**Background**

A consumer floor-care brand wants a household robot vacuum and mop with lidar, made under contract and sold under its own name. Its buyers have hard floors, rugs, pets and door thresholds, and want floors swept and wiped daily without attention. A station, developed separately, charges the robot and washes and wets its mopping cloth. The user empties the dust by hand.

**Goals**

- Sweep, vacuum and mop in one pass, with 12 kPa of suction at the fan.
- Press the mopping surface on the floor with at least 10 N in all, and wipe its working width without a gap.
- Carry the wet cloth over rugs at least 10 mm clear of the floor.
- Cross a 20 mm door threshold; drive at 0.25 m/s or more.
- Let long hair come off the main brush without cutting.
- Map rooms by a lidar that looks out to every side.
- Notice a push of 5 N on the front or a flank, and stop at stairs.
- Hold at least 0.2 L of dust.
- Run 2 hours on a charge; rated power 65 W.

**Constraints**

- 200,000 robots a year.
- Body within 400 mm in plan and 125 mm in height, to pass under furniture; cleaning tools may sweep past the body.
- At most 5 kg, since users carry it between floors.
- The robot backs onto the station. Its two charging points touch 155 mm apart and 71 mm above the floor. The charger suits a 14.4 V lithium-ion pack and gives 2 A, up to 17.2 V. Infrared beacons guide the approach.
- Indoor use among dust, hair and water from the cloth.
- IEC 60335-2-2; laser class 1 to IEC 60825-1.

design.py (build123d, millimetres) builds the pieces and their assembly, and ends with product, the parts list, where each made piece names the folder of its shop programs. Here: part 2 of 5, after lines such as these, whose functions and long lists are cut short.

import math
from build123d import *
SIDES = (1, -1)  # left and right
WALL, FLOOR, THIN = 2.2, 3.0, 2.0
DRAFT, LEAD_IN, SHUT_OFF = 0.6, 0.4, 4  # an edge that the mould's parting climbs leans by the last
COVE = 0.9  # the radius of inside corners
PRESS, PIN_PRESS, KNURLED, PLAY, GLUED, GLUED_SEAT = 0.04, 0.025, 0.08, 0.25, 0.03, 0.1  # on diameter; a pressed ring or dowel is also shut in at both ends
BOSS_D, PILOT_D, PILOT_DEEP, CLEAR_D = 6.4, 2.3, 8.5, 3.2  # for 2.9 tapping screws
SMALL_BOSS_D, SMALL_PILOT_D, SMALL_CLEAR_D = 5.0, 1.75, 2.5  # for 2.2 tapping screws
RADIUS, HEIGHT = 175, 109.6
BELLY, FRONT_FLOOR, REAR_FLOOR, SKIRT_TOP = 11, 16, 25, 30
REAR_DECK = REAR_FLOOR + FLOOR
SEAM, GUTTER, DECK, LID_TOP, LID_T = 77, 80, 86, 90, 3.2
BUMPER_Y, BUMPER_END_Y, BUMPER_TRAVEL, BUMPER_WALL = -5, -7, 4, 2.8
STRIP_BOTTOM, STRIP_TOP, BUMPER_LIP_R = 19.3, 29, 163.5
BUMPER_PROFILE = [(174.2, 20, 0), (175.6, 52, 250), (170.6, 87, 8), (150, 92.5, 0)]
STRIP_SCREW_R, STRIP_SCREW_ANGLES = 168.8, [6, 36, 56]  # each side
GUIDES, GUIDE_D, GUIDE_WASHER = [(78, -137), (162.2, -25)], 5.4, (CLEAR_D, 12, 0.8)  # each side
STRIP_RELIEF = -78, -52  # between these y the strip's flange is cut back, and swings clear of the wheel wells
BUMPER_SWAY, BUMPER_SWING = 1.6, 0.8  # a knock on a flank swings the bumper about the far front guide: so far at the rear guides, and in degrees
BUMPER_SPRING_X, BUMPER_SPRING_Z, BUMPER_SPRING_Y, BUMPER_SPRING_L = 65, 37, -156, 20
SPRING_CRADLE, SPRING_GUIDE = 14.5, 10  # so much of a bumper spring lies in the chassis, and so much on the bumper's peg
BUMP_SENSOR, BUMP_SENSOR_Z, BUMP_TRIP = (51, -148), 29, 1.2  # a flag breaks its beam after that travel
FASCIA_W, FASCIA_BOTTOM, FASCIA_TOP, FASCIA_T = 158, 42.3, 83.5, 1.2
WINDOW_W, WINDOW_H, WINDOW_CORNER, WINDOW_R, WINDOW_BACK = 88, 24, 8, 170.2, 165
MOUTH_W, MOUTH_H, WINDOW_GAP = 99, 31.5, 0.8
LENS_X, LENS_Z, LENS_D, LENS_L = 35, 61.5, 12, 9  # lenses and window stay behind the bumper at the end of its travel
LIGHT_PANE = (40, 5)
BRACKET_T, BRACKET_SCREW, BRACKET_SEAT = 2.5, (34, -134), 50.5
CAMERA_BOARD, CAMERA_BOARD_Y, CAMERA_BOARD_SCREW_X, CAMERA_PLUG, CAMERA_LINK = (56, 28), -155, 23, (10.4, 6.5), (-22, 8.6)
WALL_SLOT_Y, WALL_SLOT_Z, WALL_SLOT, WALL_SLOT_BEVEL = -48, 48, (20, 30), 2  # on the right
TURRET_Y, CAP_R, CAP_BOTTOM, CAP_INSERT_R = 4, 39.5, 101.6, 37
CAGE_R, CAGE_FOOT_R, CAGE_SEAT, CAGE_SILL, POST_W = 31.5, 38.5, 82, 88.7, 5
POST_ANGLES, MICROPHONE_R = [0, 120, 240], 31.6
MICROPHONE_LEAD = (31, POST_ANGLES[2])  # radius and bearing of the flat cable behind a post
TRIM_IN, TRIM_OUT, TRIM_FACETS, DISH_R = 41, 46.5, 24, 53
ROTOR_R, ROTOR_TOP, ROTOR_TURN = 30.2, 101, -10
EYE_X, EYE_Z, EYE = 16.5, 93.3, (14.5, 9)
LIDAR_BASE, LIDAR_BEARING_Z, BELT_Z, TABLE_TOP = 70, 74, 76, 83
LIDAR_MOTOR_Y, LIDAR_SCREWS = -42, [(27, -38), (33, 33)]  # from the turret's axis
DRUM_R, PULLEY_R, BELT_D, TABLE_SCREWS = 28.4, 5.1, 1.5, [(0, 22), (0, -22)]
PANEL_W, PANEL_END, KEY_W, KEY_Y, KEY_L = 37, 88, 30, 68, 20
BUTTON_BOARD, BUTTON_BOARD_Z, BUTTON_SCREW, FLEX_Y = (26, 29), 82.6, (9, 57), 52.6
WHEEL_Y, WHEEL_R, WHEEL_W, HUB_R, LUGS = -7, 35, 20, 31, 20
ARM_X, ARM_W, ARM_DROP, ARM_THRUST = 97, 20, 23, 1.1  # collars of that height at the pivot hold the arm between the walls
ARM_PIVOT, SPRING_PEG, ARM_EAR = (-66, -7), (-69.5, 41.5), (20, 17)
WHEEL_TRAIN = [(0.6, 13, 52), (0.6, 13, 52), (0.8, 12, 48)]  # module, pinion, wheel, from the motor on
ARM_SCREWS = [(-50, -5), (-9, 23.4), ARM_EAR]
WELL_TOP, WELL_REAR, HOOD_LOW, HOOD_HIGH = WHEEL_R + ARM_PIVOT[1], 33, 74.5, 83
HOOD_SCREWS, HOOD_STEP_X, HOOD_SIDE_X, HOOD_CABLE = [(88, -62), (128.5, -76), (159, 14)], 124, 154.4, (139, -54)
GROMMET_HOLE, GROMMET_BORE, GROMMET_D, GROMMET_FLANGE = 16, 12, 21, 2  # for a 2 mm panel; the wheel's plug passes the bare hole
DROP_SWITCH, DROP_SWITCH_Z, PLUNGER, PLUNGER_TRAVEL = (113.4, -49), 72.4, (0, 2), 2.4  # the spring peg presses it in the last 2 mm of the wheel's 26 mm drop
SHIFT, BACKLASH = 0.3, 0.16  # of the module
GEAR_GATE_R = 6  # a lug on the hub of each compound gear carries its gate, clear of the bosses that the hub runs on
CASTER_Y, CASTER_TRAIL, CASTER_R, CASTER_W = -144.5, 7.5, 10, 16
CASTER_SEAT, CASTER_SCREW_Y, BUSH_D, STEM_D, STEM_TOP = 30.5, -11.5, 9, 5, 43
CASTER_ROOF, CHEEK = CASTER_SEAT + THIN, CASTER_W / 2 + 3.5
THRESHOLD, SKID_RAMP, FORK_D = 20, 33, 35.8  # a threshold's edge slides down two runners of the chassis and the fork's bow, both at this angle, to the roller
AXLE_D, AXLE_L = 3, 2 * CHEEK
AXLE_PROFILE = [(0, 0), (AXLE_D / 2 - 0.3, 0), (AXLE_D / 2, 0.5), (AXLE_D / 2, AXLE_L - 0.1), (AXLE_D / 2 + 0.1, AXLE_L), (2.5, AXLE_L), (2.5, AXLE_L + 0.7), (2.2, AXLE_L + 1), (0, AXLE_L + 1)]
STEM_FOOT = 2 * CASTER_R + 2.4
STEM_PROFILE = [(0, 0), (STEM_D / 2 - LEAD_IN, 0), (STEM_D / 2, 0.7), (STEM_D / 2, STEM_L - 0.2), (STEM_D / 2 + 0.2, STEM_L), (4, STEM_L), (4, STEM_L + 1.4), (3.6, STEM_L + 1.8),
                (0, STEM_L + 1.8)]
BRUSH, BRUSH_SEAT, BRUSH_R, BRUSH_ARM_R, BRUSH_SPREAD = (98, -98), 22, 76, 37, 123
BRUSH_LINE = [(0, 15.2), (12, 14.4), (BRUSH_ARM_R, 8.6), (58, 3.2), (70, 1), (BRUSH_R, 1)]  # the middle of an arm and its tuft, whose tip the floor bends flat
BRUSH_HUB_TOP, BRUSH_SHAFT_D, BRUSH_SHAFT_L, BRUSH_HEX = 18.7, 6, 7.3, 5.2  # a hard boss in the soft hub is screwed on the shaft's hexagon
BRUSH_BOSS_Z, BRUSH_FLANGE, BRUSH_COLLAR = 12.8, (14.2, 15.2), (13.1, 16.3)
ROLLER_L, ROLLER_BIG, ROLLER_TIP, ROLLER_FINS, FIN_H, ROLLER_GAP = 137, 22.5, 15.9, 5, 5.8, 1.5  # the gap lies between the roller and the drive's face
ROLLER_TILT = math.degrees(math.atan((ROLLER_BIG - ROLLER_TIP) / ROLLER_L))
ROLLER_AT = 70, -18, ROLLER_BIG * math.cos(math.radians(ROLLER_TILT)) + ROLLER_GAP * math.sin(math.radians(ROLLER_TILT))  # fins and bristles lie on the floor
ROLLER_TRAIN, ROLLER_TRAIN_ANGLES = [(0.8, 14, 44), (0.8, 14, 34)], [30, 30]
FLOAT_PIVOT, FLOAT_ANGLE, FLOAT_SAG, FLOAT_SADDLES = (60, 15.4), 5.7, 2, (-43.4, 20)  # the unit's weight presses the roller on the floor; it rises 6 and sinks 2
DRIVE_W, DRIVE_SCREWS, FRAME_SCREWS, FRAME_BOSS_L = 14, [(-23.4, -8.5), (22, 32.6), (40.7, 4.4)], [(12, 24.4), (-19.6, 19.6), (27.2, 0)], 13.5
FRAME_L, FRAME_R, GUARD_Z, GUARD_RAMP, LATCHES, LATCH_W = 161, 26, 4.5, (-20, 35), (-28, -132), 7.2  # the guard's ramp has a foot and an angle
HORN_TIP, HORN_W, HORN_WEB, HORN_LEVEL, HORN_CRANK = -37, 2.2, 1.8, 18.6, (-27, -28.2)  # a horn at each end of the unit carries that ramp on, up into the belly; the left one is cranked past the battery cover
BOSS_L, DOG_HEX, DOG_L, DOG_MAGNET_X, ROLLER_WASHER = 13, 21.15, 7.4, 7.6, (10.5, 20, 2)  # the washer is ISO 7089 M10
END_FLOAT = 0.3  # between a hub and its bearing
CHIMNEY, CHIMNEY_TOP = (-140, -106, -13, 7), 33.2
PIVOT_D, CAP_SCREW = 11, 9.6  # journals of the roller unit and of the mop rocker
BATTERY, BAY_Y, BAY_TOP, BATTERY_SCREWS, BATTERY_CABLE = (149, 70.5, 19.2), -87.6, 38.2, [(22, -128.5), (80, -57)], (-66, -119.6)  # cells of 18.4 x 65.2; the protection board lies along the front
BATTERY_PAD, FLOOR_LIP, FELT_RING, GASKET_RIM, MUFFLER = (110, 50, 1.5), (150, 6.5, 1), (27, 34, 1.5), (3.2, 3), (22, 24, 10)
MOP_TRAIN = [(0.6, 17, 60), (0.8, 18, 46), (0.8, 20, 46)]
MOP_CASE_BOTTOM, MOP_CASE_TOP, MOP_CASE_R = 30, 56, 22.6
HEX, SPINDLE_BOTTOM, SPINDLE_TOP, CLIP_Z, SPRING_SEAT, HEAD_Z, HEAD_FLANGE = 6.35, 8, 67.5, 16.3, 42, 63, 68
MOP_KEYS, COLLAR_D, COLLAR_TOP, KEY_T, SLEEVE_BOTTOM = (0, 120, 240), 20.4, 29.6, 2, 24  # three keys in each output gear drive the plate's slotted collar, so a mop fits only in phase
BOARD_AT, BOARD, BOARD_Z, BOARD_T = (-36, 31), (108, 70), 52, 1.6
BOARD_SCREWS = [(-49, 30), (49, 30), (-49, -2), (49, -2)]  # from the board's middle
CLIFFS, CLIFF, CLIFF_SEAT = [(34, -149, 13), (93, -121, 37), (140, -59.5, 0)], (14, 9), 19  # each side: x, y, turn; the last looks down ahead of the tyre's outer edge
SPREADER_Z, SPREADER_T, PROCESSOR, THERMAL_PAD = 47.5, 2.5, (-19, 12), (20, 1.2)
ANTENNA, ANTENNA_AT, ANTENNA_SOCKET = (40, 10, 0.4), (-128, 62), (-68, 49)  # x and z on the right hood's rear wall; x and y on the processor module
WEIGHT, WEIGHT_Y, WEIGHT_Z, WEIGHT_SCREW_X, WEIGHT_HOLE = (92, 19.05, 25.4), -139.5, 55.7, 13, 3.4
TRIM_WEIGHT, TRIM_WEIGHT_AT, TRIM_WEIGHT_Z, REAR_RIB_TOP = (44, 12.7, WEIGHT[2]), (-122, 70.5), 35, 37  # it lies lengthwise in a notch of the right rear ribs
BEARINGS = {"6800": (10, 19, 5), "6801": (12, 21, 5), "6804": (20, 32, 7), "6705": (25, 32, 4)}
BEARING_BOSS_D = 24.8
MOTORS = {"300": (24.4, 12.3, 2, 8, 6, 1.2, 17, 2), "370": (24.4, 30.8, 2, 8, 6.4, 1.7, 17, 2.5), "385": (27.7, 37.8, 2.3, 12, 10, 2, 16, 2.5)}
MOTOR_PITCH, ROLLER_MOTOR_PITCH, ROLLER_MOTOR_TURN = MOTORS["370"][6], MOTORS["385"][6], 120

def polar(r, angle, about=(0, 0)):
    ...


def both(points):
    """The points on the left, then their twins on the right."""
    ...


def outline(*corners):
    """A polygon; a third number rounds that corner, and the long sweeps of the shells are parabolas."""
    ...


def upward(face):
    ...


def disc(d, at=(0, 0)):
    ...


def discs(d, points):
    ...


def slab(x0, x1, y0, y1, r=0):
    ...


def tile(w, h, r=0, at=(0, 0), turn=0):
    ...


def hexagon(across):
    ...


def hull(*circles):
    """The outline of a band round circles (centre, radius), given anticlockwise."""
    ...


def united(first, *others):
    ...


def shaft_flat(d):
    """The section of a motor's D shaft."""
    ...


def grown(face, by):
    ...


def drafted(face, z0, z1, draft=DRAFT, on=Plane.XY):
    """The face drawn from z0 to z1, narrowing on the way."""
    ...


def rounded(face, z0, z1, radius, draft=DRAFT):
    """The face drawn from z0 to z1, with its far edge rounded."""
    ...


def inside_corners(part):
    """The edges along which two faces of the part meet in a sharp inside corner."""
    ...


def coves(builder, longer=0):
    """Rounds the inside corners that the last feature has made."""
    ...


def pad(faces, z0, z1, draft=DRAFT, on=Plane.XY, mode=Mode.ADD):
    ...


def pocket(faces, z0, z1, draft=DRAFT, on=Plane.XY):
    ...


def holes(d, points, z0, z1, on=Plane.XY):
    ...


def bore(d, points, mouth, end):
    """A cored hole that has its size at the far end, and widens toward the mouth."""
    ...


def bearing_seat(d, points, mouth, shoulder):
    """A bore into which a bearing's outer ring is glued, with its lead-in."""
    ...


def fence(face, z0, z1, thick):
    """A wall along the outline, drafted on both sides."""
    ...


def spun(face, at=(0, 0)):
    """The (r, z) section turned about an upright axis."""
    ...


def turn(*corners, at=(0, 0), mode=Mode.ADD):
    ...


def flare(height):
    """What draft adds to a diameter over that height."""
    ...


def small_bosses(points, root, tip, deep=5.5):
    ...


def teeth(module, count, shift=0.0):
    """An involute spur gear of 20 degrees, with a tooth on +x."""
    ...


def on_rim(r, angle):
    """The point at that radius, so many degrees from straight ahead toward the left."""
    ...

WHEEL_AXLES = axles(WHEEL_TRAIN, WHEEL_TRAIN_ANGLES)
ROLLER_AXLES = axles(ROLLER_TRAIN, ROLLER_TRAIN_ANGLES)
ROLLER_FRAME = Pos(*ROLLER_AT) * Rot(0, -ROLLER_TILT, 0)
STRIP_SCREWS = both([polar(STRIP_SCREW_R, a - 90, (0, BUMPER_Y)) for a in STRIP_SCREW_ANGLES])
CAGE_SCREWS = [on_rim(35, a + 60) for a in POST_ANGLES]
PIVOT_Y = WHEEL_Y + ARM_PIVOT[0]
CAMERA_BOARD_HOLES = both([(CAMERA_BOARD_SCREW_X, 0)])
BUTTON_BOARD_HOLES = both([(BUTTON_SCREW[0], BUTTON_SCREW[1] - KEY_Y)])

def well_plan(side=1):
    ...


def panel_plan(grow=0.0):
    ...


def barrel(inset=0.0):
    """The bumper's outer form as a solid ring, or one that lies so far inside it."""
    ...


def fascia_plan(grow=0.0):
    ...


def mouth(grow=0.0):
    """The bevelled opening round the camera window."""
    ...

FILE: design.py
def wall_slot():
    """The wall sensor's opening, with its bevelled mouth."""
    r = BUMPER_PROFILE[1][0] - 0.7
    outward = Vector(-math.sqrt(r * r - (WALL_SLOT_Y - BUMPER_Y) ** 2), WALL_SLOT_Y - BUMPER_Y) / r
    face = Plane(outward * r + Vector(0, BUMPER_Y, WALL_SLOT_Z), x_dir=outward.cross(Vector(0, 0, 1)), z_dir=outward)
    wide, high = [size + 2 * WALL_SLOT_BEVEL + 2 for size in WALL_SLOT]
    return drafted(tile(*WALL_SLOT, 4, (WALL_SLOT_Y, WALL_SLOT_Z)), -182, -158, 2, Plane.YZ) + drafted(tile(wide, high, 7), 1, -2.8, 45, face)


def lip_opening():
    """The room inside the bumper's lip, whose ends run out straight, so that they lean from the way it is drawn."""
    x, y = polar(BUMPER_LIP_R, -SHUT_OFF, (0, BUMPER_Y))
    end = polar(40, 90 - SHUT_OFF, (x, y))
    return drafted(united(disc(2 * BUMPER_LIP_R, (0, BUMPER_Y)), outline((x, y), end, (-end[0], end[1]), (-x, y))), 0, 150, 0)


def make_bumper():
    with BuildPart() as bumper:
        add(barrel())
        add(barrel(BUMPER_WALL), mode=Mode.SUBTRACT)
        add(lip_opening(), mode=Mode.SUBTRACT)
        pad(slab(-190, 190, -190, BUMPER_END_Y), STRIP_TOP, 100, 0, mode=Mode.INTERSECT)
        # screw tabs, spring pegs and the flags that break the switches' beams
        inner = [drafted(tile(7, 9.2, 1.5, (x, STRIP_TOP)), 14 - y, -y - 3.2, 1, Plane.XZ) for x, y in STRIP_SCREWS]
        for side in SIDES:
            peg = side * BUMPER_SPRING_X, BUMPER_SPRING_Z
            for turned in (0, 90):
                inner += [drafted(tile(8, 1.8, 0, peg, turned), 172, -BUMPER_SPRING_Y, DRAFT, Plane.XZ),
                          drafted(tile(5.8, 1.4, 0, peg, turned), -BUMPER_SPRING_Y, -BUMPER_SPRING_Y - SPRING_GUIDE, DRAFT, Plane.XZ)]
            inner += [drafted(tile(1.6, 5.4, 0, (side * BUMP_SENSOR[0], BUMP_SENSOR_Z + 8)), 175, -BUMP_SENSOR[1] + BUMP_TRIP, DRAFT, Plane.XZ)]
        keep = barrel(1) & drafted(tile(400, 400), STRIP_TOP, 60, 0)
        add([solid & keep for solid in inner])
        pocket(discs(SMALL_PILOT_D, STRIP_SCREWS), STRIP_TOP, STRIP_TOP + 5)
        add(drafted(fascia_plan(0.25), 190, 140, 0, Plane.XZ) - barrel(FASCIA_T), mode=Mode.SUBTRACT)
        pocket(tile(MOUTH_W + 5, MOUTH_H + 5, 11.5, (0, LENS_Z)), 190, 150, DRAFT, Plane.XZ)
        add(wall_slot(), mode=Mode.SUBTRACT)
    return bumper.part


def make_fascia():
    with BuildPart() as fascia:
        add(barrel())
        add(barrel(FASCIA_T - 0.05), mode=Mode.SUBTRACT)
        pad(fascia_plan(), 190, 140, 0, Plane.XZ, Mode.INTERSECT)
        add((mouth(1.9) & barrel(0.5)) - drafted(disc(2 * WINDOW_R - 1.6, (0, BUMPER_Y)), 0, 100, 0))
        add(mouth(), mode=Mode.SUBTRACT)
    return fascia.part

def make_bumper_strip():
    under = STRIP_TOP - WALL
    with BuildPart() as strip:
        turn((171.2, STRIP_BOTTOM), (172.1, STRIP_BOTTOM), (173.75, STRIP_BOTTOM + 1.1), (174.6, STRIP_TOP), (166.3, STRIP_TOP), (166.3, under), (171.1, under),
             at=(0, BUMPER_Y))  # the bevel rides up on a 20 mm threshold
        inside = drafted(disc(2 * 171, (0, BUMPER_Y)), under, STRIP_TOP, 0)
        for (x, y), (inward, outward, ahead, behind) in zip(GUIDES, [(6, 6, 22, 5.5), (6, 10, 11, 7)]):  # guide tabs
            add([drafted(slab(side * (x - inward), side * (x + outward), y - ahead, y + behind, 2.5), under, STRIP_TOP, 0) & inside for side in SIDES])
        pad(slab(-190, 190, -190, BUMPER_END_Y), STRIP_TOP, 15, mode=Mode.INTERSECT)
        pocket([tile(GUIDE_D + 0.4, GUIDE_D + BUMPER_TRAVEL, 2.6, (x, y - BUMPER_TRAVEL / 2)) for x, y in both(GUIDES[:1])], under, STRIP_TOP, 0)
        half = GUIDE_D / 2 - 0.1 + BUMPER_SWAY  # the rear guides only carry the bumper, and limit its swing
        pocket([slab(x - half, x + half, y - GUIDE_D / 2 - BUMPER_TRAVEL - 0.3, y + half, 2.6) for x, y in both(GUIDES[1:])], under, STRIP_TOP, 0)
        pocket(disc(2 * STRIP_SCREW_R, (0, BUMPER_Y)) & slab(-190, 190, *STRIP_RELIEF), under, STRIP_TOP, 0)
        holes(SMALL_CLEAR_D, STRIP_SCREWS, under, STRIP_TOP)
    return strip.part


def make_camera_window():
    plan, lenses = tile(WINDOW_W, WINDOW_H, WINDOW_CORNER, (0, LENS_Z)), both([(LENS_X, LENS_Z)])
    with BuildPart() as window:
        pad(plan, WINDOW_BACK, 180, on=Plane.XZ)
        pad(disc(2 * WINDOW_R, (0, BUMPER_Y)), 0, 100, 0, mode=Mode.INTERSECT)
        add(drafted(grown(plan, -1.5), WINDOW_BACK, 180, on=Plane.XZ) & drafted(disc(2 * WINDOW_R - 4, (0, BUMPER_Y)), 0, 100, 0), mode=Mode.SUBTRACT)
        coves(window)
        holes(LENS_D + 0.3, lenses, WINDOW_BACK, 180, Plane.XZ)
        add(drafted(tile(*LIGHT_PANE, 1, (0, LENS_Z)), 180, 170, 0, Plane.XZ) - drafted(disc(2 * WINDOW_R - 0.6, (0, BUMPER_Y)), 0, 100, 0), mode=Mode.SUBTRACT)  # the fill light's pane
    return window.part


def make_camera_bracket(drilled=True):
    back, screws = WINDOW_BACK - BRACKET_T, both([(CAMERA_BOARD_SCREW_X, LENS_Z + 2)])
    with BuildPart() as bracket:
        pad(tile(WINDOW_W, WINDOW_H, WINDOW_CORNER - 1, (0, LENS_Z)), WINDOW_BACK, back, 2, Plane.XZ)
        pad(discs(6.4, screws), back, -CAMERA_BOARD_Y, 2, Plane.XZ)
        pad([tile(11, BRACKET_T + 0.8, 0, (x, BRACKET_SEAT + BRACKET_T / 2)) for x, _ in both([BRACKET_SCREW])], back, -BRACKET_SCREW[1] - 5, 0.8, Plane.XZ)
        pocket(discs(LENS_D + 0.3, both([(LENS_X, LENS_Z)])), back, WINDOW_BACK, 2, Plane.XZ)
        pocket(tile(LIGHT_PANE[0] - 6, LIGHT_PANE[1] + 3, 2, (0, LENS_Z)), back, WINDOW_BACK, 2, Plane.XZ)  # for the fill light and the dock receivers
        if drilled:
            holes(CLEAR_D, both([BRACKET_SCREW]), BRACKET_SEAT - 1, BRACKET_SEAT + 4)
            holes(2.5, screws, -CAMERA_BOARD_Y, WINDOW_BACK, Plane.XZ)
    return bracket.part


def make_camera():
    with BuildPart() as camera:
        pad(tile(14, 14, 1), -4, 0, 0)
        turn((0, 0), (LENS_D / 2, 0), (LENS_D / 2, LENS_L - 1.7), (4.6, LENS_L - 0.9), (4.2, LENS_L - 1.3), (2.6, LENS_L - 1.3), (2, LENS_L - 0.3, 1), (0, LENS_L))
    return camera.part


def make_board(size, thick, screws, hole):
    with BuildPart() as board:
        pad(tile(*size, 2), 0, thick, 0)
        holes(hole, screws, 0, thick)
    return board.part


def make_main_board():
    return make_board(BOARD, BOARD_T, BOARD_SCREWS, CLEAR_D)


def make_camera_board():
    return make_board(CAMERA_BOARD, BOARD_T, CAMERA_BOARD_HOLES, 2.7)


def make_button_board():
    return make_board(BUTTON_BOARD, 1.0, BUTTON_BOARD_HOLES, SMALL_CLEAR_D)


def make_cliff_cover():
    with BuildPart() as cover:
        pad(tile(CLIFF[0] + flare(5), CLIFF[1] + flare(5), 1.55), 11, 0)
        pocket(tile(CLIFF[0] - 2.3, CLIFF[1] - 2.3, 0.6), 11, 1.2)
    return cover.part


def make_cliff_sensor():
    with BuildPart() as sensor:
        pad(tile(CLIFF[0] - 2.3 - GLUED_SEAT, CLIFF[1] - 2.3 - GLUED_SEAT, 0.6), 11, 1.2)
        pad(tile(10, 1.2), 11, 16, 0)
        pocket(discs(3.6, both([(2.8, 0)])), 1.2, 4, 0)  # emitter and receiver
    return sensor.part


def make_bump_sensor():
    with BuildPart() as sensor:
        pad(tile(11, 6), 0, 11, 0)
        pocket(tile(3.4, 6), 3.5, 11, 0)
    return sensor.part


def make_wall_sensor():
    with BuildPart() as sensor:
        pad(tile(14, 32, 3), 0, 5.5, 0)
        holes(6, [(0, 8), (0, -8)], 4.7, 5.5)
    return sensor.part


def make_carpet_sensor():
    with BuildPart() as sensor:
        turn((0, 0), (5, 0, 0.3), (5, 9), (0, 9))
    return sensor.part


def make_speaker():
    with BuildPart() as speaker:
        pad(tile(22, 8, 1), 0, 28, 0)
        pocket(tile(16, 20, 6, (0, 14)), 4, 3.2, 0, Plane.XZ)
    return speaker.part


def make_antenna():
    with BuildPart() as antenna:
        pad(tile(*ANTENNA[:2], 1), 0, ANTENNA[2], 0)
    return antenna.part


def make_microphones():
    """Own frame: the ring's upper face lies on z = 0."""
    places = [on_rim(MICROPHONE_R, a) for a in POST_ANGLES]
    with BuildPart() as ring:
        turn((MICROPHONE_R - 2.5, 0), (MICROPHONE_R + 2.5, 0), (MICROPHONE_R + 2.5, -0.4), (MICROPHONE_R - 2.5, -0.4))
        pad([tile(3.5, 2.7, 0.2, p, a) for p, a in zip(places, POST_ANGLES)], -0.4, -1.4, 0)
        holes(0.8, places, 0, -0.8)
    return ring.part


def make_battery():
    with BuildPart() as pack:
        pad(slab(-BATTERY[0] / 2, BATTERY[0] / 2, 0, BATTERY[2], 8), -BATTERY[1] / 2, BATTERY[1] / 2, 0, Plane.XZ)
        pad(tile(11.6, 5.2, 1, (BATTERY_CABLE[0], BATTERY_CABLE[1] - BAY_Y)), BATTERY[2] / 2, BATTERY[2] + 5, 0)  # socket
    return pack.part


def make_weight(long, wide, high):
    with BuildPart() as weight:
        pad(tile(long, wide), 0, high, 0)
        holes(WEIGHT_HOLE, both([(WEIGHT_SCREW_X, 0)]), 0, high)
    return weight.part


def make_counterweight():
    """Keeps the caster on the floor while the wet mops are lifted."""
    return make_weight(*WEIGHT)


def make_trim_weight():
    """Lies opposite the fan, and brings load from the caster to the right wheel."""
    return make_weight(*TRIM_WEIGHT)


def make_heat_spreader():
    """Carries the main board, and takes the processor's heat from its underside."""
    (long, wide), top, seat = BOARD, SPREADER_Z + SPREADER_T, BOARD_Z - THERMAL_PAD[1] + 0.2
    with BuildPart() as spreader:
        pad(slab(-long / 2, long / 2, -22, wide / 2, 4), top, SPREADER_Z, 2)
        pad([tile(3.3, 50, 1.5, (7.4 * k, 7)) for k in range(-5, 6)], SPREADER_Z, SPREADER_Z - 13, 1.5)
        fillet([edge for wire in spreader.faces().filter_by_position(Axis.Z, SPREADER_Z, SPREADER_Z)[0].inner_wires() for edge in wire.edges()], 0.8)
        pad(discs(7, BOARD_SCREWS), top, BOARD_Z, 2)
        pad(tile(THERMAL_PAD[0] + 2, THERMAL_PAD[0] + 2, 2, PROCESSOR), top, seat, 2)
        pocket(discs(CLEAR_D + 0.4, BOARD_SCREWS), BOARD_Z, SPREADER_Z, 2)
    return spreader.part


def make_thermal_pad():
    with BuildPart() as sheet:
        pad(tile(THERMAL_PAD[0], THERMAL_PAD[0]), 0, THERMAL_PAD[1], 0)
    return sheet.part


def make_battery_pad():
    with BuildPart() as foam:
        pad(tile(*BATTERY_PAD[:2], 1), 0, BATTERY_PAD[2], 0)
    return foam.part


# ---------------------------------------------------------------- turret and lidar

def make_turret_cage():
    sill = CAGE_SILL
    with BuildPart() as cage:
        turn((CAGE_R - 1, CAGE_SEAT), (CAGE_R + 1.9, CAGE_SEAT), (CAGE_R + 2, sill - 2), (CAGE_FOOT_R - 1.9, sill - 2.3), (CAGE_FOOT_R - 1.7, CAGE_SEAT), (CAGE_FOOT_R, CAGE_SEAT),
             (CAGE_FOOT_R - 0.1, sill - 0.5, 1), (CAGE_R + 1.5, sill), (CAGE_R - 1, sill))
        turn((0, CAP_BOTTOM), (CAGE_R + 1, CAP_BOTTOM), (CAP_R, CAP_BOTTOM + 0.4, 3), (CAP_R, HEIGHT - 0.4, 2.2), (CAP_INSERT_R + 0.15, HEIGHT - 0.4), (CAP_INSERT_R + 0.1, HEIGHT - 2),
             (CAP_INSERT_R - 1, HEIGHT - 2), (CAP_INSERT_R - 1.1, CAP_BOTTOM + 2, 1), (0, CAP_BOTTOM + 1.8))
        ring = spun(outline((CAGE_R - 1, sill - 1), (37, sill - 1), (36, sill + 1.2), (36, CAP_BOTTOM - 1.2), (37, CAP_BOTTOM + 1), (CAGE_R - 1, CAP_BOTTOM + 1)))
        add([ring & drafted(tile(POST_W, 12, 0, on_rim(34, a), a), CAGE_SEAT, HEIGHT, 0) for a in POST_ANGLES])
        pocket(disc(2 * CAGE_R + 0.4), CAGE_SEAT, CAP_BOTTOM)
        pocket(tile(3.6, 1.2, 0.3, on_rim(MICROPHONE_LEAD[0] - 0.2, MICROPHONE_LEAD[1]), MICROPHONE_LEAD[1]), CAP_BOTTOM, HEIGHT, 0)
        small_bosses(CAGE_SCREWS, sill - 1.5, CAGE_SEAT, 5)
    return cage.part


def make_turret_top():
    with BuildPart() as top:
        turn((0, HEIGHT - 2), (CAP_INSERT_R, HEIGHT - 2), (CAP_INSERT_R, HEIGHT, 0.4), (30.4, HEIGHT), (30.1, HEIGHT - 0.25), (29.8, HEIGHT), (0, HEIGHT))
        holes(1.3, [on_rim(MICROPHONE_R, a) for a in POST_ANGLES], CAP_BOTTOM, HEIGHT)  # microphones
    return top.part


def make_trim_ring():
    with BuildPart() as ring:
        turn((TRIM_IN, DECK), (TRIM_OUT, DECK), (TRIM_OUT - 0.1, 88.6), (44.2, 89.8), (TRIM_IN + 0.1, 88.4))
        for r, z, slope, half in ((45.3, 88.8, 36, 0), (42.6, 88.7, -32, 0.5)):  # diamond-cut facets, outside and inside
            with PolarLocations(r, TRIM_FACETS, 360 / TRIM_FACETS * half):
                with Locations(Location((0, 0, z), (0, slope, 0))):
                    Box(7, 13, 3, align=(Align.CENTER, Align.CENTER, Align.MIN), mode=Mode.SUBTRACT)
    return ring.part


def make_button_panel():
    with BuildPart() as panel:
        pad(panel_plan(), DECK, LID_TOP - 0.1, 1)
        pocket(disc(2 * TRIM_OUT + 0.5, (0, TURRET_Y)), LID_TOP, DECK, 1)
        pocket(tile(KEY_W + 4.4, KEY_L + 4.4, 4, (0, KEY_Y)), DECK, DECK + 1.9 + PLAY, 1)
        pocket(tile(KEY_W + 0.4, KEY_L + 0.4, 3, (0, KEY_Y)), DECK, LID_TOP, 0)
    return panel.part


def make_button_key():
    with BuildPart() as key:
        pad(tile(KEY_W + 4, KEY_L + 4, 4), DECK + 0.9, DECK + 1.9, 0)
        pad(tile(KEY_W, KEY_L, 3), DECK + 1.9, LID_TOP - 0.3, 2)
        pocket(tile(KEY_W - 2.4, KEY_L - 2.4, 2), DECK + 0.9, DECK + 2, 2)
        pad(disc(3.6), DECK + 2, DECK + 0.1, 2)
    return key.part


def make_tact_switch():
    with BuildPart() as switch:
        pad(tile(5.2, 5.2, 0.5), 0, 1.8, 0)
        pad(disc(2.4), 1.8, 2.5, 0)
    return switch.part


def make_lidar_base():
    post, motor, top = BEARINGS["6804"][0], (0, LIDAR_MOTOR_Y), LIDAR_BASE + THIN
    with BuildPart() as base:
        pad(united(hull(((0, 0), 33), (motor, 13.5)), *[hull(((0, 0), 9), (p, 4.5)) for p in both(LIDAR_SCREWS)]), LIDAR_BASE, top)
        pad(disc(post + 3), top, LIDAR_BEARING_Z)
        pad(disc(post - GLUED_SEAT), LIDAR_BEARING_Z, LIDAR_BEARING_Z + 3, 0)
        pad(disc(post - GLUED_SEAT), LIDAR_BEARING_Z + 3, LIDAR_BEARING_Z + 6.5, 1)
        pocket(disc(post - 4), LIDAR_BASE, LIDAR_BEARING_Z + 5)
        holes(5, [(0, 0)], LIDAR_BASE, TABLE_TOP)
        holes(CLEAR_D, both(LIDAR_SCREWS), LIDAR_BASE, top)
        holes(6.1, [motor], LIDAR_BASE, top)
        holes(2.2, both([(MOTOR_PITCH / 2, LIDAR_MOTOR_Y)]), LIDAR_BASE, top)
    return base.part


def make_lidar_table():
    seat, low, shoulder = (BEARINGS["6804"][1] + GLUED_SEAT) / 2, BELT_Z - 2.2, LIDAR_BEARING_Z + BEARINGS["6804"][2]
    with BuildPart() as table:
        turn((14.2, shoulder), (seat, shoulder), (seat, shoulder - 3), (seat + 0.08, LIDAR_BEARING_Z), (seat + 1.8, LIDAR_BEARING_Z), (seat + 2, shoulder, COVE), (DRUM_R - 1.9, shoulder, COVE),
             (DRUM_R - 1.7, low), (DRUM_R + 2, low), (DRUM_R + 2, low + 0.9), (DRUM_R + 0.02, low + 1.35, BELT_D / 2), (DRUM_R - 0.07, TABLE_TOP, 0.5), (14.2, TABLE_TOP))
        pad(discs(SMALL_BOSS_D, TABLE_SCREWS), shoulder + 0.5, shoulder - 4.6)
        pocket(discs(SMALL_PILOT_D, TABLE_SCREWS), TABLE_TOP, shoulder - 3.4)
    return table.part


def rotor_eyes():
    return [drafted(tile(*EYE, 4.3, (x, EYE_Z)), 45, 14, 0.5, Plane.XZ) for x in (-EYE_X, EYE_X)]


def make_rotor_cover():
    low = BELT_Z + 1
    with BuildPart() as cover:
        turn((DRUM_R + 0.05, low), (ROTOR_R + 0.1, low), (ROTOR_R - 0.15, ROTOR_TOP, 1.5), (0, ROTOR_TOP), (0, ROTOR_TOP - 1.6), (DRUM_R - 0.2, ROTOR_TOP - 1.6, 0.6))
        add(rotor_eyes(), mode=Mode.SUBTRACT)
    return cover.part


def make_rangefinder():
    with BuildPart() as unit:
        pad(disc(54), 0, 1.6, 0)
        pad(slab(-22, 22, -12, 10, 2), 1.6, 15, 0)
        pad([disc(7.5, (x, EYE_Z - TABLE_TOP)) for x in (-EYE_X, EYE_X)], 12, 18.5, 0, Plane.XZ)  # laser and lens
        pad(disc(22), 0, -0.6, 0)  # receiving coil
        holes(SMALL_CLEAR_D, TABLE_SCREWS, 0, 1.6)
    return unit.part


def make_lidar_coil():
    with BuildPart() as coil:
        turn((1.5, 0), (7.5, 0), (7.5, 1.2), (1.5, 1.2))
    return coil.part


def make_lidar_pulley():
    r = PULLEY_R
    with BuildPart() as pulley:
        turn((0, -2), (r + 1.2, -2), (r + 1.2, -1.2), (r - 0.05, -0.6), (r - 0.05, 0.6), (r + 1.2, 1.2), (r + 1.2, 2), (0, 2))
        pocket(shaft_flat(2 + GLUED), -2, 2, 0)
    return pulley.part


def make_belt():
    big, small = DRUM_R + BELT_D / 2, PULLEY_R + BELT_D / 2 - 0.05
    with BuildPart() as belt:
        path = hull(((0, 0), big), ((0, LIDAR_MOTOR_Y), small)).outer_wire()
        with BuildSketch(Plane(path @ 0, z_dir=path % 0)):
            Circle(BELT_D / 2)
        sweep(path=path)
    return belt.part


# ---------------------------------------------------------------- gears

def web(module, count, hub, z0, z1):
    """Cores a wheel out between its hub and its rim."""
    rim, mid = module * (count / 2 - 1.55) - 1.6, math.copysign(0.15, z1 - z0)
    turn((hub, z0), (rim, z0), (rim - abs(mid), z1), (hub + abs(mid), z1), mode=Mode.SUBTRACT)


def make_pinion(stage, width, shaft, shift=SHIFT):
    with BuildPart() as pinion:
        pad(teeth(stage[0], stage[1], shift), 0, width, 0)
        pocket(shaft_flat(shaft + GLUED), 0, width, 0)
    return pinion.part


def make_compound_gear(into, out, width, length, pin, shifts=(-SHIFT, SHIFT)):
    """The wheel of one stage on z = 0, and the pinion of the next above it."""
    with BuildPart() as gear:
        pad(teeth(into[0], into[2], shifts[0]), 0, width, 0)
        pad(teeth(out[0], out[1], shifts[1]), width, length, 0)
        web(into[0], into[2], pin / 2 + 2.4, 0, width - 2.2)
        pad(hull(((pin / 2 + 1.5, 0), 1.2), ((GEAR_GATE_R, 0), 1.2)), width - 2.2, 0)
        bore(pin + 0.08, [(0, 0)], 0, length)
    return gear.part


def make_axle_gear(stage, width, shoulder, span, nose):
    """An output wheel with its shaft, for a 6801 and a 6800 bearing, and a hexagon beyond them."""
    big, r, start = (BEARINGS["6801"][0] + PRESS) / 2, (BEARINGS["6800"][0] + PRESS) / 2, width + shoulder
    end = start + span - 0.1
    with BuildPart() as gear:
        pad(teeth(stage[0], stage[2], -SHIFT), 0, width, 0)
        turn((0, width), (7, width), (6.9, start), (big, start), (big, start + 1.8), (big - 0.04, start + 5), (r + 0.3, end - 5.2), (r, end - 4.8), (r, end - 3), (r - 0.03, end - 0.4), (r - 0.3, end), (0, end))
        pad(hexagon(8), end, end + nose)
        web(stage[0], stage[2], 6.2, 0, width - 2.6)
        pocket(disc(6.4), 0, end + nose - 11)
        pocket(disc(PILOT_D), end + nose, end + nose - 9)
    return gear.part


def make_wheel_pinion():
    return make_pinion(WHEEL_TRAIN[0], 5, 2)


def make_wheel_first_gear():
    return make_compound_gear(*WHEEL_TRAIN[:2], 3.2, 8.5, 3)


def make_wheel_second_gear():
    return make_compound_gear(*WHEEL_TRAIN[1:], 4, 10.3, 3)


def make_wheel_axle_gear():
    return make_axle_gear(WHEEL_TRAIN[2], 5.5, 5.5, 16, 6)


def make_roller_pinion():
    return make_pinion(ROLLER_TRAIN[0], 5, 2.3)


def make_roller_gear():
    return make_compound_gear(*ROLLER_TRAIN, 4, 10, 3)


def make_roller_axle_gear():
    return make_axle_gear(ROLLER_TRAIN[1], 5, 1, BOSS_L + THIN, 4)


def make_mop_pinion():
    return make_pinion(MOP_TRAIN[0], 5.5, 4, 0)


def make_mop_first_gear():
    return make_compound_gear(*MOP_TRAIN[:2], 4.5, 10.5, 4, (0, 0))


def make_mop_second_gear():
    return make_compound_gear(*MOP_TRAIN[1:], 4.5, 11.5, 4, (0, 0))


def make_mop_output_gear():
    """The keys in its sleeve carry the torque at a radius of 9, so that the spring still moves a mop that turns; the hexagon only guides."""
    (ring, _, width), high, bottom = BEARINGS["6705"], (BEARINGS["6801"][0] + PRESS) / 2, MOP_CASE_BOTTOM + THIN
    low, keys = (ring + PRESS) / 2, [tile(4, KEY_T, 0, polar(COLLAR_D / 2 - 0.8, a), a) for a in MOP_KEYS]
    with BuildPart() as gear:
        pad(teeth(MOP_TRAIN[2][0], MOP_TRAIN[2][2]), 38.5, 44, 0)
        turn((0, SLEEVE_BOTTOM), (low - 0.7, SLEEVE_BOTTOM), (low - 0.5, bottom + 0.8), (low, bottom + 1.3), (low, bottom + width), (13.3, bottom + width), (13.4, 44), (6.9, 44),
             (6.8, MOP_CASE_TOP - 5), (high, MOP_CASE_TOP - 5), (high, MOP_CASE_TOP - 0.3), (high - 0.3, MOP_CASE_TOP), (0, MOP_CASE_TOP))
        web(MOP_TRAIN[2][0], MOP_TRAIN[2][2], 13.5, 38.5, 41.4)
        pocket(disc(COLLAR_D + 0.9), SLEEVE_BOTTOM, SPRING_SEAT)
        pad(keys, SPRING_SEAT, SLEEVE_BOTTOM)
        pocket(hexagon(HEX + 0.39), SPRING_SEAT, MOP_CASE_TOP, 0.5)
    return gear.part


def bearing_boss(root, tip, inner):
    """A boss with a 6801 bearing at its inner end, a 6800 at its tip and a shoulder between them."""
    way = math.copysign(1, tip - inner)
    pad(disc(BEARING_BOSS_D), root, tip)
    bearing_seat(BEARINGS["6801"][1], [(0, 0)], inner, inner + BEARINGS["6801"][2] * way)
    bearing_seat(BEARINGS["6800"][1], [(0, 0)], tip, tip - BEARINGS["6800"][2] * way)
    pocket(disc(17.6), inner, tip)


def motor_seat(at, turned, boss, pitch, z0, z1):
    holes(boss + 0.1, [at], z0, z1)
    holes(2.8, motor_screws(at, turned, pitch), z0, z1)


def motor_screws(at, turned, pitch):
    return [polar(pitch / 2, turned + a, at) for a in (0, 180)]


# ---------------------------------------------------------------- wheel modules

def arm_plan(inset=0.0):
    axle, _, first, motor = WHEEL_AXLES
    return hull(*[(centre, r - inset) for centre, r in ((axle, 23.2), (ARM_EAR, 4.5), (first, 19.4), (motor, 14.5), (ARM_PIVOT, 7))])


def make_wheel_case():
    _, second, first, motor = WHEEL_AXLES
    floor = ARM_W - THIN
    drop = math.radians(ARM_DROP)  # the peg lands on the chassis floor when the wheel has dropped
    peg = ARM_PIVOT[0] + 23, ARM_PIVOT[1] + (BELLY + FLOOR + 2.5 - WELL_TOP + 23 * math.sin(drop)) / math.cos(drop)
    with BuildPart() as case:
        add(rounded(arm_plan(), THIN, ARM_W, 2.5))
        add(rounded(arm_plan(THIN), THIN, floor, COVE), mode=Mode.SUBTRACT)
        pad(disc(BEARING_BOSS_D), floor, 14)
        bearing_boss(ARM_W, 30, 14)
        fillet(inside_corners(case.part).filter_by(lambda edge: abs(edge.radius - BEARING_BOSS_D / 2) < 0.1), COVE)
        pad(disc(6.2, first), floor, 17.3)
        pad(disc(6.2, second), floor, 13.4)
        holes(3.05, [first], THIN, ARM_W - 1)
        holes(3 - PIN_PRESS, [second], THIN, ARM_W - 1)
        small_bosses(ARM_SCREWS, floor, THIN, 9)
        pad(disc(10.8, ARM_PIVOT), floor, THIN)
        pad(disc(8, ARM_PIVOT), ARM_W, ARM_W + ARM_THRUST)
        bore(4.1, [ARM_PIVOT], THIN, ARM_W + ARM_THRUST)
        pad(disc(5.05, peg), ARM_W, ARM_W + 4.5)
        motor_seat(motor, 90, MOTORS["370"][4], MOTOR_PITCH, floor, ARM_W)
    return case.part


def make_wheel_cover():
    _, second, first, _ = WHEEL_AXLES
    with BuildPart() as cover:
        pad(united(arm_plan(), hull((SPRING_PEG, 3.4), ((SPRING_PEG[0] + 14, 12), 12))), THIN, 0)
        pad(disc(6.2, first), THIN, 8.4)
        pad(disc(6.2, second), THIN, 2.7)
        holes(3 - PIN_PRESS, [first], 1, 9)
        holes(3.05, [second], 0.9, 9)
        pad(disc(5.1, SPRING_PEG), THIN, ARM_W - 1)  # carries the spring, and works the drop switch
        pad(disc(8, ARM_PIVOT), 0, -ARM_THRUST)
        holes(SMALL_CLEAR_D, ARM_SCREWS, 0, THIN)
        holes(4.5, ARM_SCREWS, 0, 1)
        holes(4 + PLAY, [ARM_PIVOT], -ARM_THRUST, THIN)
    return cover.part


def hood_notch(side=1):
    """The side cliff sensor's lead leaves the hood here."""
    return drafted(tile(4.8, 7, 0, (side * CLIFFS[2][0], CLIFFS[2][1] - 8)), WELL_TOP, CLIFF_SEAT + 16, SHUT_OFF)


def make_wheel_hood():
    def body(inset):
        plan, step = grown(well_plan(), -inset) if inset else well_plan(), HOOD_STEP_X - inset
        low, high = HOOD_LOW - inset, HOOD_HIGH - inset
        section = outline((80, 0), (170, 0), (170, low), (step + 0.1, low, THIN / 2 + inset), (step, high, 1.5 * THIN - inset), (80, high))
        solid = (drafted(plan, WELL_TOP, HOOD_HIGH + 1) & drafted(section, -50, 100, 0, Plane.XZ)).solid()
        walls = solid.faces().filter_by(lambda face: face.center().Z < low - 1)
        return solid.fillet(COVE - 0.1 + THIN - inset, [edge for edge in walls.edges() if edge.center().Z > low - 1])

    roof, back = HOOD_HIGH - THIN, (arm_plan() & tile(2, 80, 0, (ARM_EAR[0], 0))).bounding_box().max.Y
    with BuildPart() as hood:
        add(body(0))
        pad([hull((p, 4.2), (q, 4.2)) for p, q in zip(HOOD_SCREWS, [(96, -62), (122, -68), (151, 14)])], WELL_TOP, WELL_TOP + FLOOR)
        pad([tile(5, 9, 1, (x, PIVOT_Y)) for x in (ARM_X - 4.4, ARM_X + ARM_W + 4.4)], WELL_TOP, WELL_TOP + 4.2)
        add(body(THIN), mode=Mode.SUBTRACT)
        pad(tile(7, 2.4, 0, (ARM_X + 14, WHEEL_Y + ARM_EAR[0])), roof, WHEEL_R + back - 0.1)  # the arm stands on this under the robot's weight
        pad(slab(ARM_X + 13.1, ARM_X + 14.9, WHEEL_Y + ARM_EAR[0], 31.6), roof, WHEEL_R + back + 0.6)
        coves(hood, longer=12)
        pins, seat = [(DROP_SWITCH[0] + dx, DROP_SWITCH[1]) for dx in (-3.25, 3.25)], DROP_SWITCH_Z + 5.8
        pad(discs(3.8, pins), roof, seat)
        pad(discs(2 - GLUED, pins), seat, seat - 4.5, 0)
        add(hood_notch(), mode=Mode.SUBTRACT)
        holes(CLEAR_D, HOOD_SCREWS, WELL_TOP, WELL_TOP + FLOOR)
        holes(4.1, [(PIVOT_Y, WELL_TOP)], ARM_X - 5.2, ARM_X + ARM_W + 5.2, Plane.YZ)
        holes(GROMMET_HOLE, [HOOD_CABLE], HOOD_LOW - 3, HOOD_LOW)
    return hood.part


def make_grommet():
    with BuildPart() as grommet:
        with Locations((0, 0, GROMMET_FLANGE / 2), (0, 0, -THIN - GROMMET_FLANGE / 2)):
            Cylinder(GROMMET_D / 2, GROMMET_FLANGE)
        fillet(grommet.edges(), 0.4 * GROMMET_FLANGE)
        pad(disc(GROMMET_HOLE), -THIN, 0, 0)
        holes(GROMMET_BORE, [(0, 0)], -THIN - GROMMET_FLANGE, GROMMET_FLANGE)
        rims = grommet.edges().filter_by(GeomType.CIRCLE).filter_by(lambda edge: abs(edge.radius - GROMMET_BORE / 2) < 0.01)
        fillet(rims, 0.2 * GROMMET_FLANGE)
    return grommet.part


def handed(left, plane):
    with BuildPart() as right:
        add(left)
        mirror(about=plane, mode=Mode.REPLACE)
    return right.part


def make_right_wheel_case():
    return handed(make_wheel_case(), Plane.XY)

def make_right_wheel_cover():
    return handed(make_wheel_cover(), Plane.XY)


def make_right_wheel_hood():
    return handed(make_wheel_hood(), Plane.YZ)


def make_wheel_hub():
    with BuildPart() as hub:
        turn((HUB_R - 2, 0), (HUB_R, 0), (HUB_R - 0.25, WHEEL_W - 0.8), (24, WHEEL_W - 0.8), (21, WHEEL_W - 2.6), (0, WHEEL_W - 2.6), (0, 9 + END_FLOAT), (6.2, 9 + END_FLOAT), (6.5, WHEEL_W - 4.8, COVE), (21.6, WHEEL_W - 4.8),
             (24.6, WHEEL_W - 2.6), (HUB_R - 2.2, WHEEL_W - 2.6, COVE))
        pocket(hexagon(8.06), 9, 14.9)  # the screw draws its floor onto the axle's end
        holes(CLEAR_D, [(0, 0)], 0, WHEEL_W)
    return hub.part


def make_tyre():
    pitch, middle = 360 / LUGS, WHEEL_W / 2
    with BuildPart() as tyre:
        turn((HUB_R, 0), (WHEEL_R - 0.15, 0, 0.6), (WHEEL_R, middle), (WHEEL_R - 0.15, WHEEL_W, 0.6), (HUB_R - 2, WHEEL_W), (HUB_R - 2, WHEEL_W - 0.8), (HUB_R - 0.25, WHEEL_W - 0.8))
        for z0, z1, half in ((0, middle - 1, 0), (WHEEL_W, middle + 1, 0.5)):  # two staggered rows of lugs
            pocket([tile(4.8, 4.6, 0.8, polar(WHEEL_R, pitch * (k + half + 0.25)), pitch * (k + half + 0.25)) for k in range(LUGS)], z0, z1, 1)
    return tyre.part


def make_drop_switch_plunger():
    with BuildPart() as plunger:
        pad(tile(1.6, 2.6, 0, PLUNGER), -3, -5 - PLUNGER_TRAVEL, 0, Plane.XZ)
    return plunger.part


def make_drop_switch():
    with BuildPart() as switch:
        pad(slab(-6.4, 6.4, -1.5, 5, 0.4), 0, 5.8, 0)
        holes(2, both([(3.25, 0)]), 0, 5.8)
        pocket(tile(1.7, 2.7, 0, PLUNGER), -0.5, -5, 0, Plane.XZ)
        pad([tile(0.5, 3.5, 0, (x, -3.25)) for x in (-5.08, 0, 5.08)], 2.3, 3.5, 0)
    return switch.part


# ---------------------------------------------------------------- caster and side brushes

def make_caster_fork():
    top, gap = 2 * CASTER_R + 3.4, CHEEK - FLOOR
    toe = polar(CASTER_R - 0.2, 270 - SKID_RAMP, (CASTER_TRAIL, CASTER_R))  # the ramp hands a threshold to the roller without a notch
    nose = polar(24, 180 - SKID_RAMP, toe)
    with BuildPart() as fork:
        # two cheeks, joined in front by a bow
        pad(upward((disc(FORK_D) & tile(2 * CHEEK, FORK_D + 2)).face()), top - WALL, 0)
        pocket(united((disc(FORK_D - 2 * WALL) & tile(2 * gap, FORK_D)).face(), slab(-gap, gap, 0, FORK_D)), top - WALL, 0, -DRAFT)
        pad(outline((*nose, 3), toe, (CASTER_TRAIL + 2, toe[1]), (13, CASTER_R - 2), (13.4, top), (nose[0], top)), -20, 20, 0, Plane.YZ, Mode.INTERSECT)
        pad(disc(FORK_D), top - WALL, top)
        pad(disc(9.6), top, CASTER_SEAT - 0.05)
        holes(STEM_D - KNURLED, [(0, 0)], STEM_FOOT, CASTER_SEAT)
        holes(AXLE_D - KNURLED, [(CASTER_TRAIL, CASTER_R)], -15, 15, Plane.YZ)
        holes(6.5, [(0, CASTER_SCREW_Y)], top - WALL, top)  # for the screwdriver
    return fork.part


def make_caster_bush():
    with BuildPart() as bush:
        pad(hull(((0, 0), 8), ((0, CASTER_SCREW_Y), 4)), CASTER_SEAT, CASTER_ROOF)
        pad(disc(BUSH_D), CASTER_ROOF, STEM_TOP)
        bore(STEM_D + 0.12, [(0, 0)], CASTER_SEAT, STEM_TOP)
        holes(CLEAR_D, [(0, CASTER_SCREW_Y)], CASTER_SEAT, CASTER_ROOF)
    return bush.part


def make_caster_axle():
    with BuildPart() as axle:
        turn(*AXLE_PROFILE)
    return axle.part


def make_caster_roller():
    half, r = CASTER_W / 2, CASTER_R
    with BuildPart() as roller:
        quarter = [(1.6, half), (3.5, half), (3.6, 1), (r - 2.6, 1), (r - 2.5, half - 0.5), (r - 0.8, half - 0.5)]
        turn(*quarter, (r + 0.08, 0, 14), *[(x, -z) for x, z in quarter[::-1]])
    return roller.part


def make_caster_stem():
    with BuildPart() as stem:
        turn(*STEM_PROFILE)
    return stem.part


def brush_height(r):
    (r0, z0), (r1, z1) = next(pair for pair in zip(BRUSH_LINE, BRUSH_LINE[1:]) if r <= pair[1][0])
    return z0 + (z1 - z0) * (r - r0) / (r1 - r0)


def brush_band(radii, half):
    return spun(outline(*[(r, brush_height(r) - half) for r in radii], *[(r, brush_height(r) + half) for r in radii[::-1]]))


def make_bristle_tuft():
    with BuildPart() as tuft:
        add(brush_band([BRUSH_ARM_R - 6, *[r for r, _ in BRUSH_LINE[2:]]], 1))
        turn((51, brush_height(51)), (60, 3.4), (BRUSH_R - 4, 3.2), (BRUSH_R - 4, 4.1), (60, 4.3), (51, brush_height(51) + 0.9))  # the upper bristles
        strands, root, fan = 7, 1.3, 6.5
        edge = [(0, -root), (BRUSH_ARM_R + 3, -root)]
        for k in range(strands):
            tip, gap, long = fan * (2 * k / (strands - 1) - 1), 2.6 * (2 * (k + 0.5) / (strands - 1) - 1), BRUSH_R - 1 - 1.5 * (k % 2)
            edge += [(long, tip - 0.55), (long, tip + 0.55)] + [(54, gap * 1.25)] * (k < strands - 1)
        pad(outline(*edge, (BRUSH_ARM_R + 3, root), (0, root)), -1, 15, 0, mode=Mode.INTERSECT)
    return tuft.part


def brush_tufts():
    tuft = make_bristle_tuft()
    return [Rot(0, 0, a) * tuft for a in (0, BRUSH_SPREAD)]


def make_brush_boss():
    (low, high), floor = BRUSH_FLANGE, BRUSH_SEAT - BRUSH_SHAFT_L
    with BuildPart() as boss:
        pad(hexagon(13), low, high, 0)  # keys the soft hub
        pad(disc(9.6), low, BRUSH_BOSS_Z)
        pad(disc(9.6), high, BRUSH_HUB_TOP)
        pocket(hexagon(BRUSH_HEX + 0.14), BRUSH_HUB_TOP, floor)
        holes(2.7, [(0, 0)], BRUSH_BOSS_Z, floor)
    return boss.part


def make_brush_hub():
    tufts, boss, (low, high) = brush_tufts(), make_brush_boss(), BRUSH_COLLAR
    with BuildPart() as hub:
        add(brush_band([7, 12], 1.3))
        turn((4, low), (9, low), (9.1, brush_height(9.1)), (9, high), (4, high))
        for a in (0, BRUSH_SPREAD):
            add(brush_band([10, 12, BRUSH_ARM_R - 7], 1.3) & drafted(tile(40, 4.6, 0, polar(20, a), a), 0, BRUSH_HUB_TOP, 0))
            add(brush_band([BRUSH_ARM_R - 8, BRUSH_ARM_R], 2.1) & drafted(tile(30, 5.2, 0, polar(30, a), a), 0, BRUSH_HUB_TOP, 0))
        add([*tufts, boss], mode=Mode.SUBTRACT)
    return hub.part


def make_brush_motor():
    r = BRUSH_SHAFT_D / 2
    with BuildPart() as motor:
        turn((r + 0.03, -3), (r + 0.03, 2.2), (r + 1.5, 2.2), (r + 1.5, 0), (12.5, 0, 0.5), (12.5, -19), (12.2, -19), (12.2, -38, 1), (3, -38), (3, -39.5), (0, -39.5), (0, -3))
        holes(2.5, both([(MOTOR_PITCH / 2, 0)]), 0, -5)
        pad(tile(4, 6, 0.4, (-8, 0)), -38, -41, 0)  # socket
    return motor.part


def make_brush_motor_shaft():
    with BuildPart() as shaft:
        pad(hexagon(BRUSH_HEX), 2.8, BRUSH_SHAFT_L, 0)
        pad(disc(BRUSH_SHAFT_D), 2.8, BRUSH_SHAFT_L, 0, mode=Mode.INTERSECT)
        pad(disc(BRUSH_SHAFT_D), -2.9, 2.8, 0)
        holes(2.5, [(0, 0)], BRUSH_SHAFT_L, BRUSH_SHAFT_L - 6)
    return shaft.part


# ---------------------------------------------------------------- roller unit

def drive_plan(inset=0.0):
    """The gear case's outline; its floor shuts the whole end of the suction chamber."""
    corners = ((-22.5, -10), 4.2), ((-17.5, -13.2), 4.2), ((22.5, -13.2), 4.2), (ROLLER_AXLES[2], 15), (FRAME_SCREWS[1], 5.6)
    return hull(*[(centre, r - inset) for centre, r in corners])


def drive_level(w, z=REAR_DECK):
    """How far that height, or the chassis' rear floor, lies above the roller's axis, at that level of the drive."""
    return (z - ROLLER_AT[2]) / math.cos(math.radians(ROLLER_TILT)) - w * math.tan(math.radians(ROLLER_TILT))


def on_ramp(y, above=0.0, sole=GUARD_Z):
    """The point of the guard's ramp so far behind the roller's axis, or one above it."""
    foot, angle = GUARD_RAMP
    return y, sole + (foot - y) * math.tan(math.radians(angle)) + above


def beside_horn():
    """All that lies inward of the roller cover and of its cranked horn."""
    root, neck = HORN_CRANK
    return drafted(outline((-100, -20), (100, -20), (100, DRIVE_W), (root, DRIVE_W), (neck, HORN_LEVEL, COVE), (-100, HORN_LEVEL)), -100, 100, 0, Plane.XZ)


def make_roller_case():
    _, middle, motor = ROLLER_AXLES
    far = FLOAT_SADDLES[0]
    with BuildPart() as case:
        pad(drive_plan(), DRIVE_W, 0)
        pad(hull((motor, 12), (FLOAT_PIVOT, 8.5)), DRIVE_W, DRIVE_W - FLOOR)
        add(rounded(drive_plan(THIN), DRIVE_W, THIN, COVE), mode=Mode.SUBTRACT)
        bearing_boss(0, -BOSS_L, THIN)
        fillet(inside_corners(case.part).filter_by_position(Axis.Z, 0, 0), COVE)
        add(fence(disc(2 * (FRAME_R - THIN) - PLAY), 0, 0.3 - ROLLER_GAP, 1.6) & drafted(slab(-30, 30, -9, 30), 0, -ROLLER_GAP, 0))  # spigot for the frame
        pad(disc(15.4, FLOAT_PIVOT), DRIVE_W, far + 3.5)  # the floating arm's long pivot
        pad(disc(PIVOT_D, FLOAT_PIVOT), far + 3.5, far - 3, 0)
        pocket(disc(10.6, FLOAT_PIVOT), DRIVE_W, far + 5.5)
        pocket(disc(6.6, FLOAT_PIVOT), far + 5.5, far - 1)
        pad(disc(6.2, middle), THIN, 2.4)
        holes(3.05, [middle], 0.9, DRIVE_W)
        small_bosses(DRIVE_SCREWS, THIN, DRIVE_W, 9)
        holes(CLEAR_D, FRAME_SCREWS, 0, THIN)
        motor_seat(motor, ROLLER_MOTOR_TURN, MOTORS["385"][4], ROLLER_MOTOR_PITCH, 0, THIN)
    return case.part


def make_roller_cover():
    _, middle, motor = ROLLER_AXLES
    (u, v), floor, top = FLOAT_PIVOT, drive_level(DRIVE_W), DRIVE_W + THIN
    lifted = floor + 12 * math.tan(math.radians(FLOAT_ANGLE)) - 0.05
    sunk = floor + 13 * math.tan(math.radians(FLOAT_SAG))
    rocker = outline((u - 13, sunk), (u - 10, sunk), (u, floor + 1.4), (u + 11, lifted + 0.3), (u + 12, lifted), (u + 12, v), (u + 4, v + 9, 4), (u - 20, v + 12), (u - 20, floor + 6))
    sole = drive_level(HORN_LEVEL, GUARD_Z)
    heel = on_ramp(GUARD_RAMP[0] - 2.6, 0, sole)
    horn = outline(on_ramp(HORN_TIP, 0, sole), heel, (heel[0] + 5.6, heel[1], 0.6), on_ramp(HORN_CRANK[1], 4, sole), on_ramp(HORN_TIP, THIN, sole))
    with BuildPart() as cover:
        pad(horn, DRIVE_W, HORN_LEVEL + HORN_W)
        add(beside_horn(), mode=Mode.SUBTRACT)
        pad(united(drive_plan(), rocker, *discs(SMALL_BOSS_D + 1.2, DRIVE_SCREWS)), DRIVE_W, top, 0)  # the rocker's heel and toe stop the float on the chassis
        pad(disc(6.2, middle), DRIVE_W, 12.8)
        pad(disc(6.6, middle), top, top + 2.4)
        holes(3 - PIN_PRESS, [middle], 12, top + 1)
        pad(disc(PIVOT_D, FLOAT_PIVOT), top, FLOAT_SADDLES[1] + 3, 0)
        pocket(disc(6.8, FLOAT_PIVOT), DRIVE_W, FLOAT_SADDLES[1] + 1)
        holes(SMALL_CLEAR_D, DRIVE_SCREWS, DRIVE_W, top)
    return cover.part


def frame_radius(x):
    return FRAME_R + x * math.tan(math.radians(ROLLER_TILT))


def under_guard(lift=0.0):
    """All that lies under the guard's sole, raised by lift; its front is a ramp for thresholds."""
    (foot, angle), z = GUARD_RAMP, GUARD_Z + lift
    knee = foot + lift * math.tan(math.radians(angle / 2)), z
    nose = polar(50, 180 - angle, knee)
    return drafted(outline((nose[0], -20), (60, -20), (60, z), knee, nose), -200, 200, 0, Plane.YZ)


def make_roller_frame():
    """Own frame: x along the roller toward its drive."""
    def half(inset):
        tip = inset - FRAME_L
        return [(5, frame_radius(5) - inset), (tip + 0.4, frame_radius(tip + 0.4) - inset, COVE if inset else 0), (tip, 0)]

    def vault(inset):
        return Solid.revolve(outline((5, 0), *half(inset)), 180, Axis.X)

    def skirt(inset, draft):
        return drafted(outline(*half(inset), *[(x, -y, *r) for x, y, *r in half(inset)[1::-1]]), 0, -18, draft)

    with BuildPart() as frame:
        add([vault(0), skirt(0, DRAFT)])
        pad(slab(*CHIMNEY, 3), 0, CHIMNEY_TOP)
        coves(frame)
        for y, z in FRAME_SCREWS[:2]:
            add(drafted(slab(y - 3.2, y + 3.2, -4, z + 3.1, 3), 6, -FRAME_BOSS_L - 1, 0, Plane.YZ) & drafted(slab(-FRAME_BOSS_L, 5, y - 3.1, y + 3.1), 0, z + 4))
        pad(disc(6, FRAME_SCREWS[2]), 5, -FRAME_BOSS_L, 0, Plane.YZ)
        for x in LATCHES:  # lugs for the guard's latches, with a ramp to go on and one to come off
            r = frame_radius(x)
            pad([outline((side * (r - 1), -3.8), (side * (r + 1.2), 0), (side * (r + 1.2), 0.4), (side * (r - 1), 2.6)) for side in SIDES], x - 5, x + 5, 0, Plane.YZ)
        add([vault(THIN), skirt(THIN, -DRAFT)], mode=Mode.SUBTRACT)
        pocket(grown(slab(*CHIMNEY, 3), -1.6), 0, CHIMNEY_TOP)
        pocket(slab(0, 10, -40, 40), -30, 40, 0)
        add(ROLLER_FRAME.inverse() * Pos(0, ROLLER_AT[1]) * under_guard(THIN), mode=Mode.SUBTRACT)
        pocket(discs(PILOT_D + 0.1, FRAME_SCREWS), 0, THIN - FRAME_BOSS_L - 0.3, on=Plane.YZ)
    return frame.part


def latch(x):
    """How far out a latch of the guard stands, and how high its barb."""
    return frame_radius(x) + 1.35, ROLLER_AT[2] + 0.35 + (x + 3) * math.tan(math.radians(ROLLER_TILT))


def tapered(x, side, section):
    """That section as wide as a latch of the guard, which narrows toward its barb."""
    prism = drafted(outline(*[(side * y, z) for y, z in section]), x - LATCH_W, x + LATCH_W, 0, Plane.YZ)
    return prism & drafted(tile(LATCH_W, 70, 0, (x, 0)), GUARD_Z, 30, SHUT_OFF)


def latch_slot(x, side):
    """The room through the sole, up to a barb."""
    r, lug = latch(x)
    barb = r - 0.7, lug + 0.7
    back = barb[0] - (barb[1] - GUARD_Z) * math.tan(math.radians(SHUT_OFF))
    return tapered(x, side, [(back, GUARD_Z), (r + 0.2, GUARD_Z), (r + 0.2, GUARD_Z + THIN), (r, lug), barb])
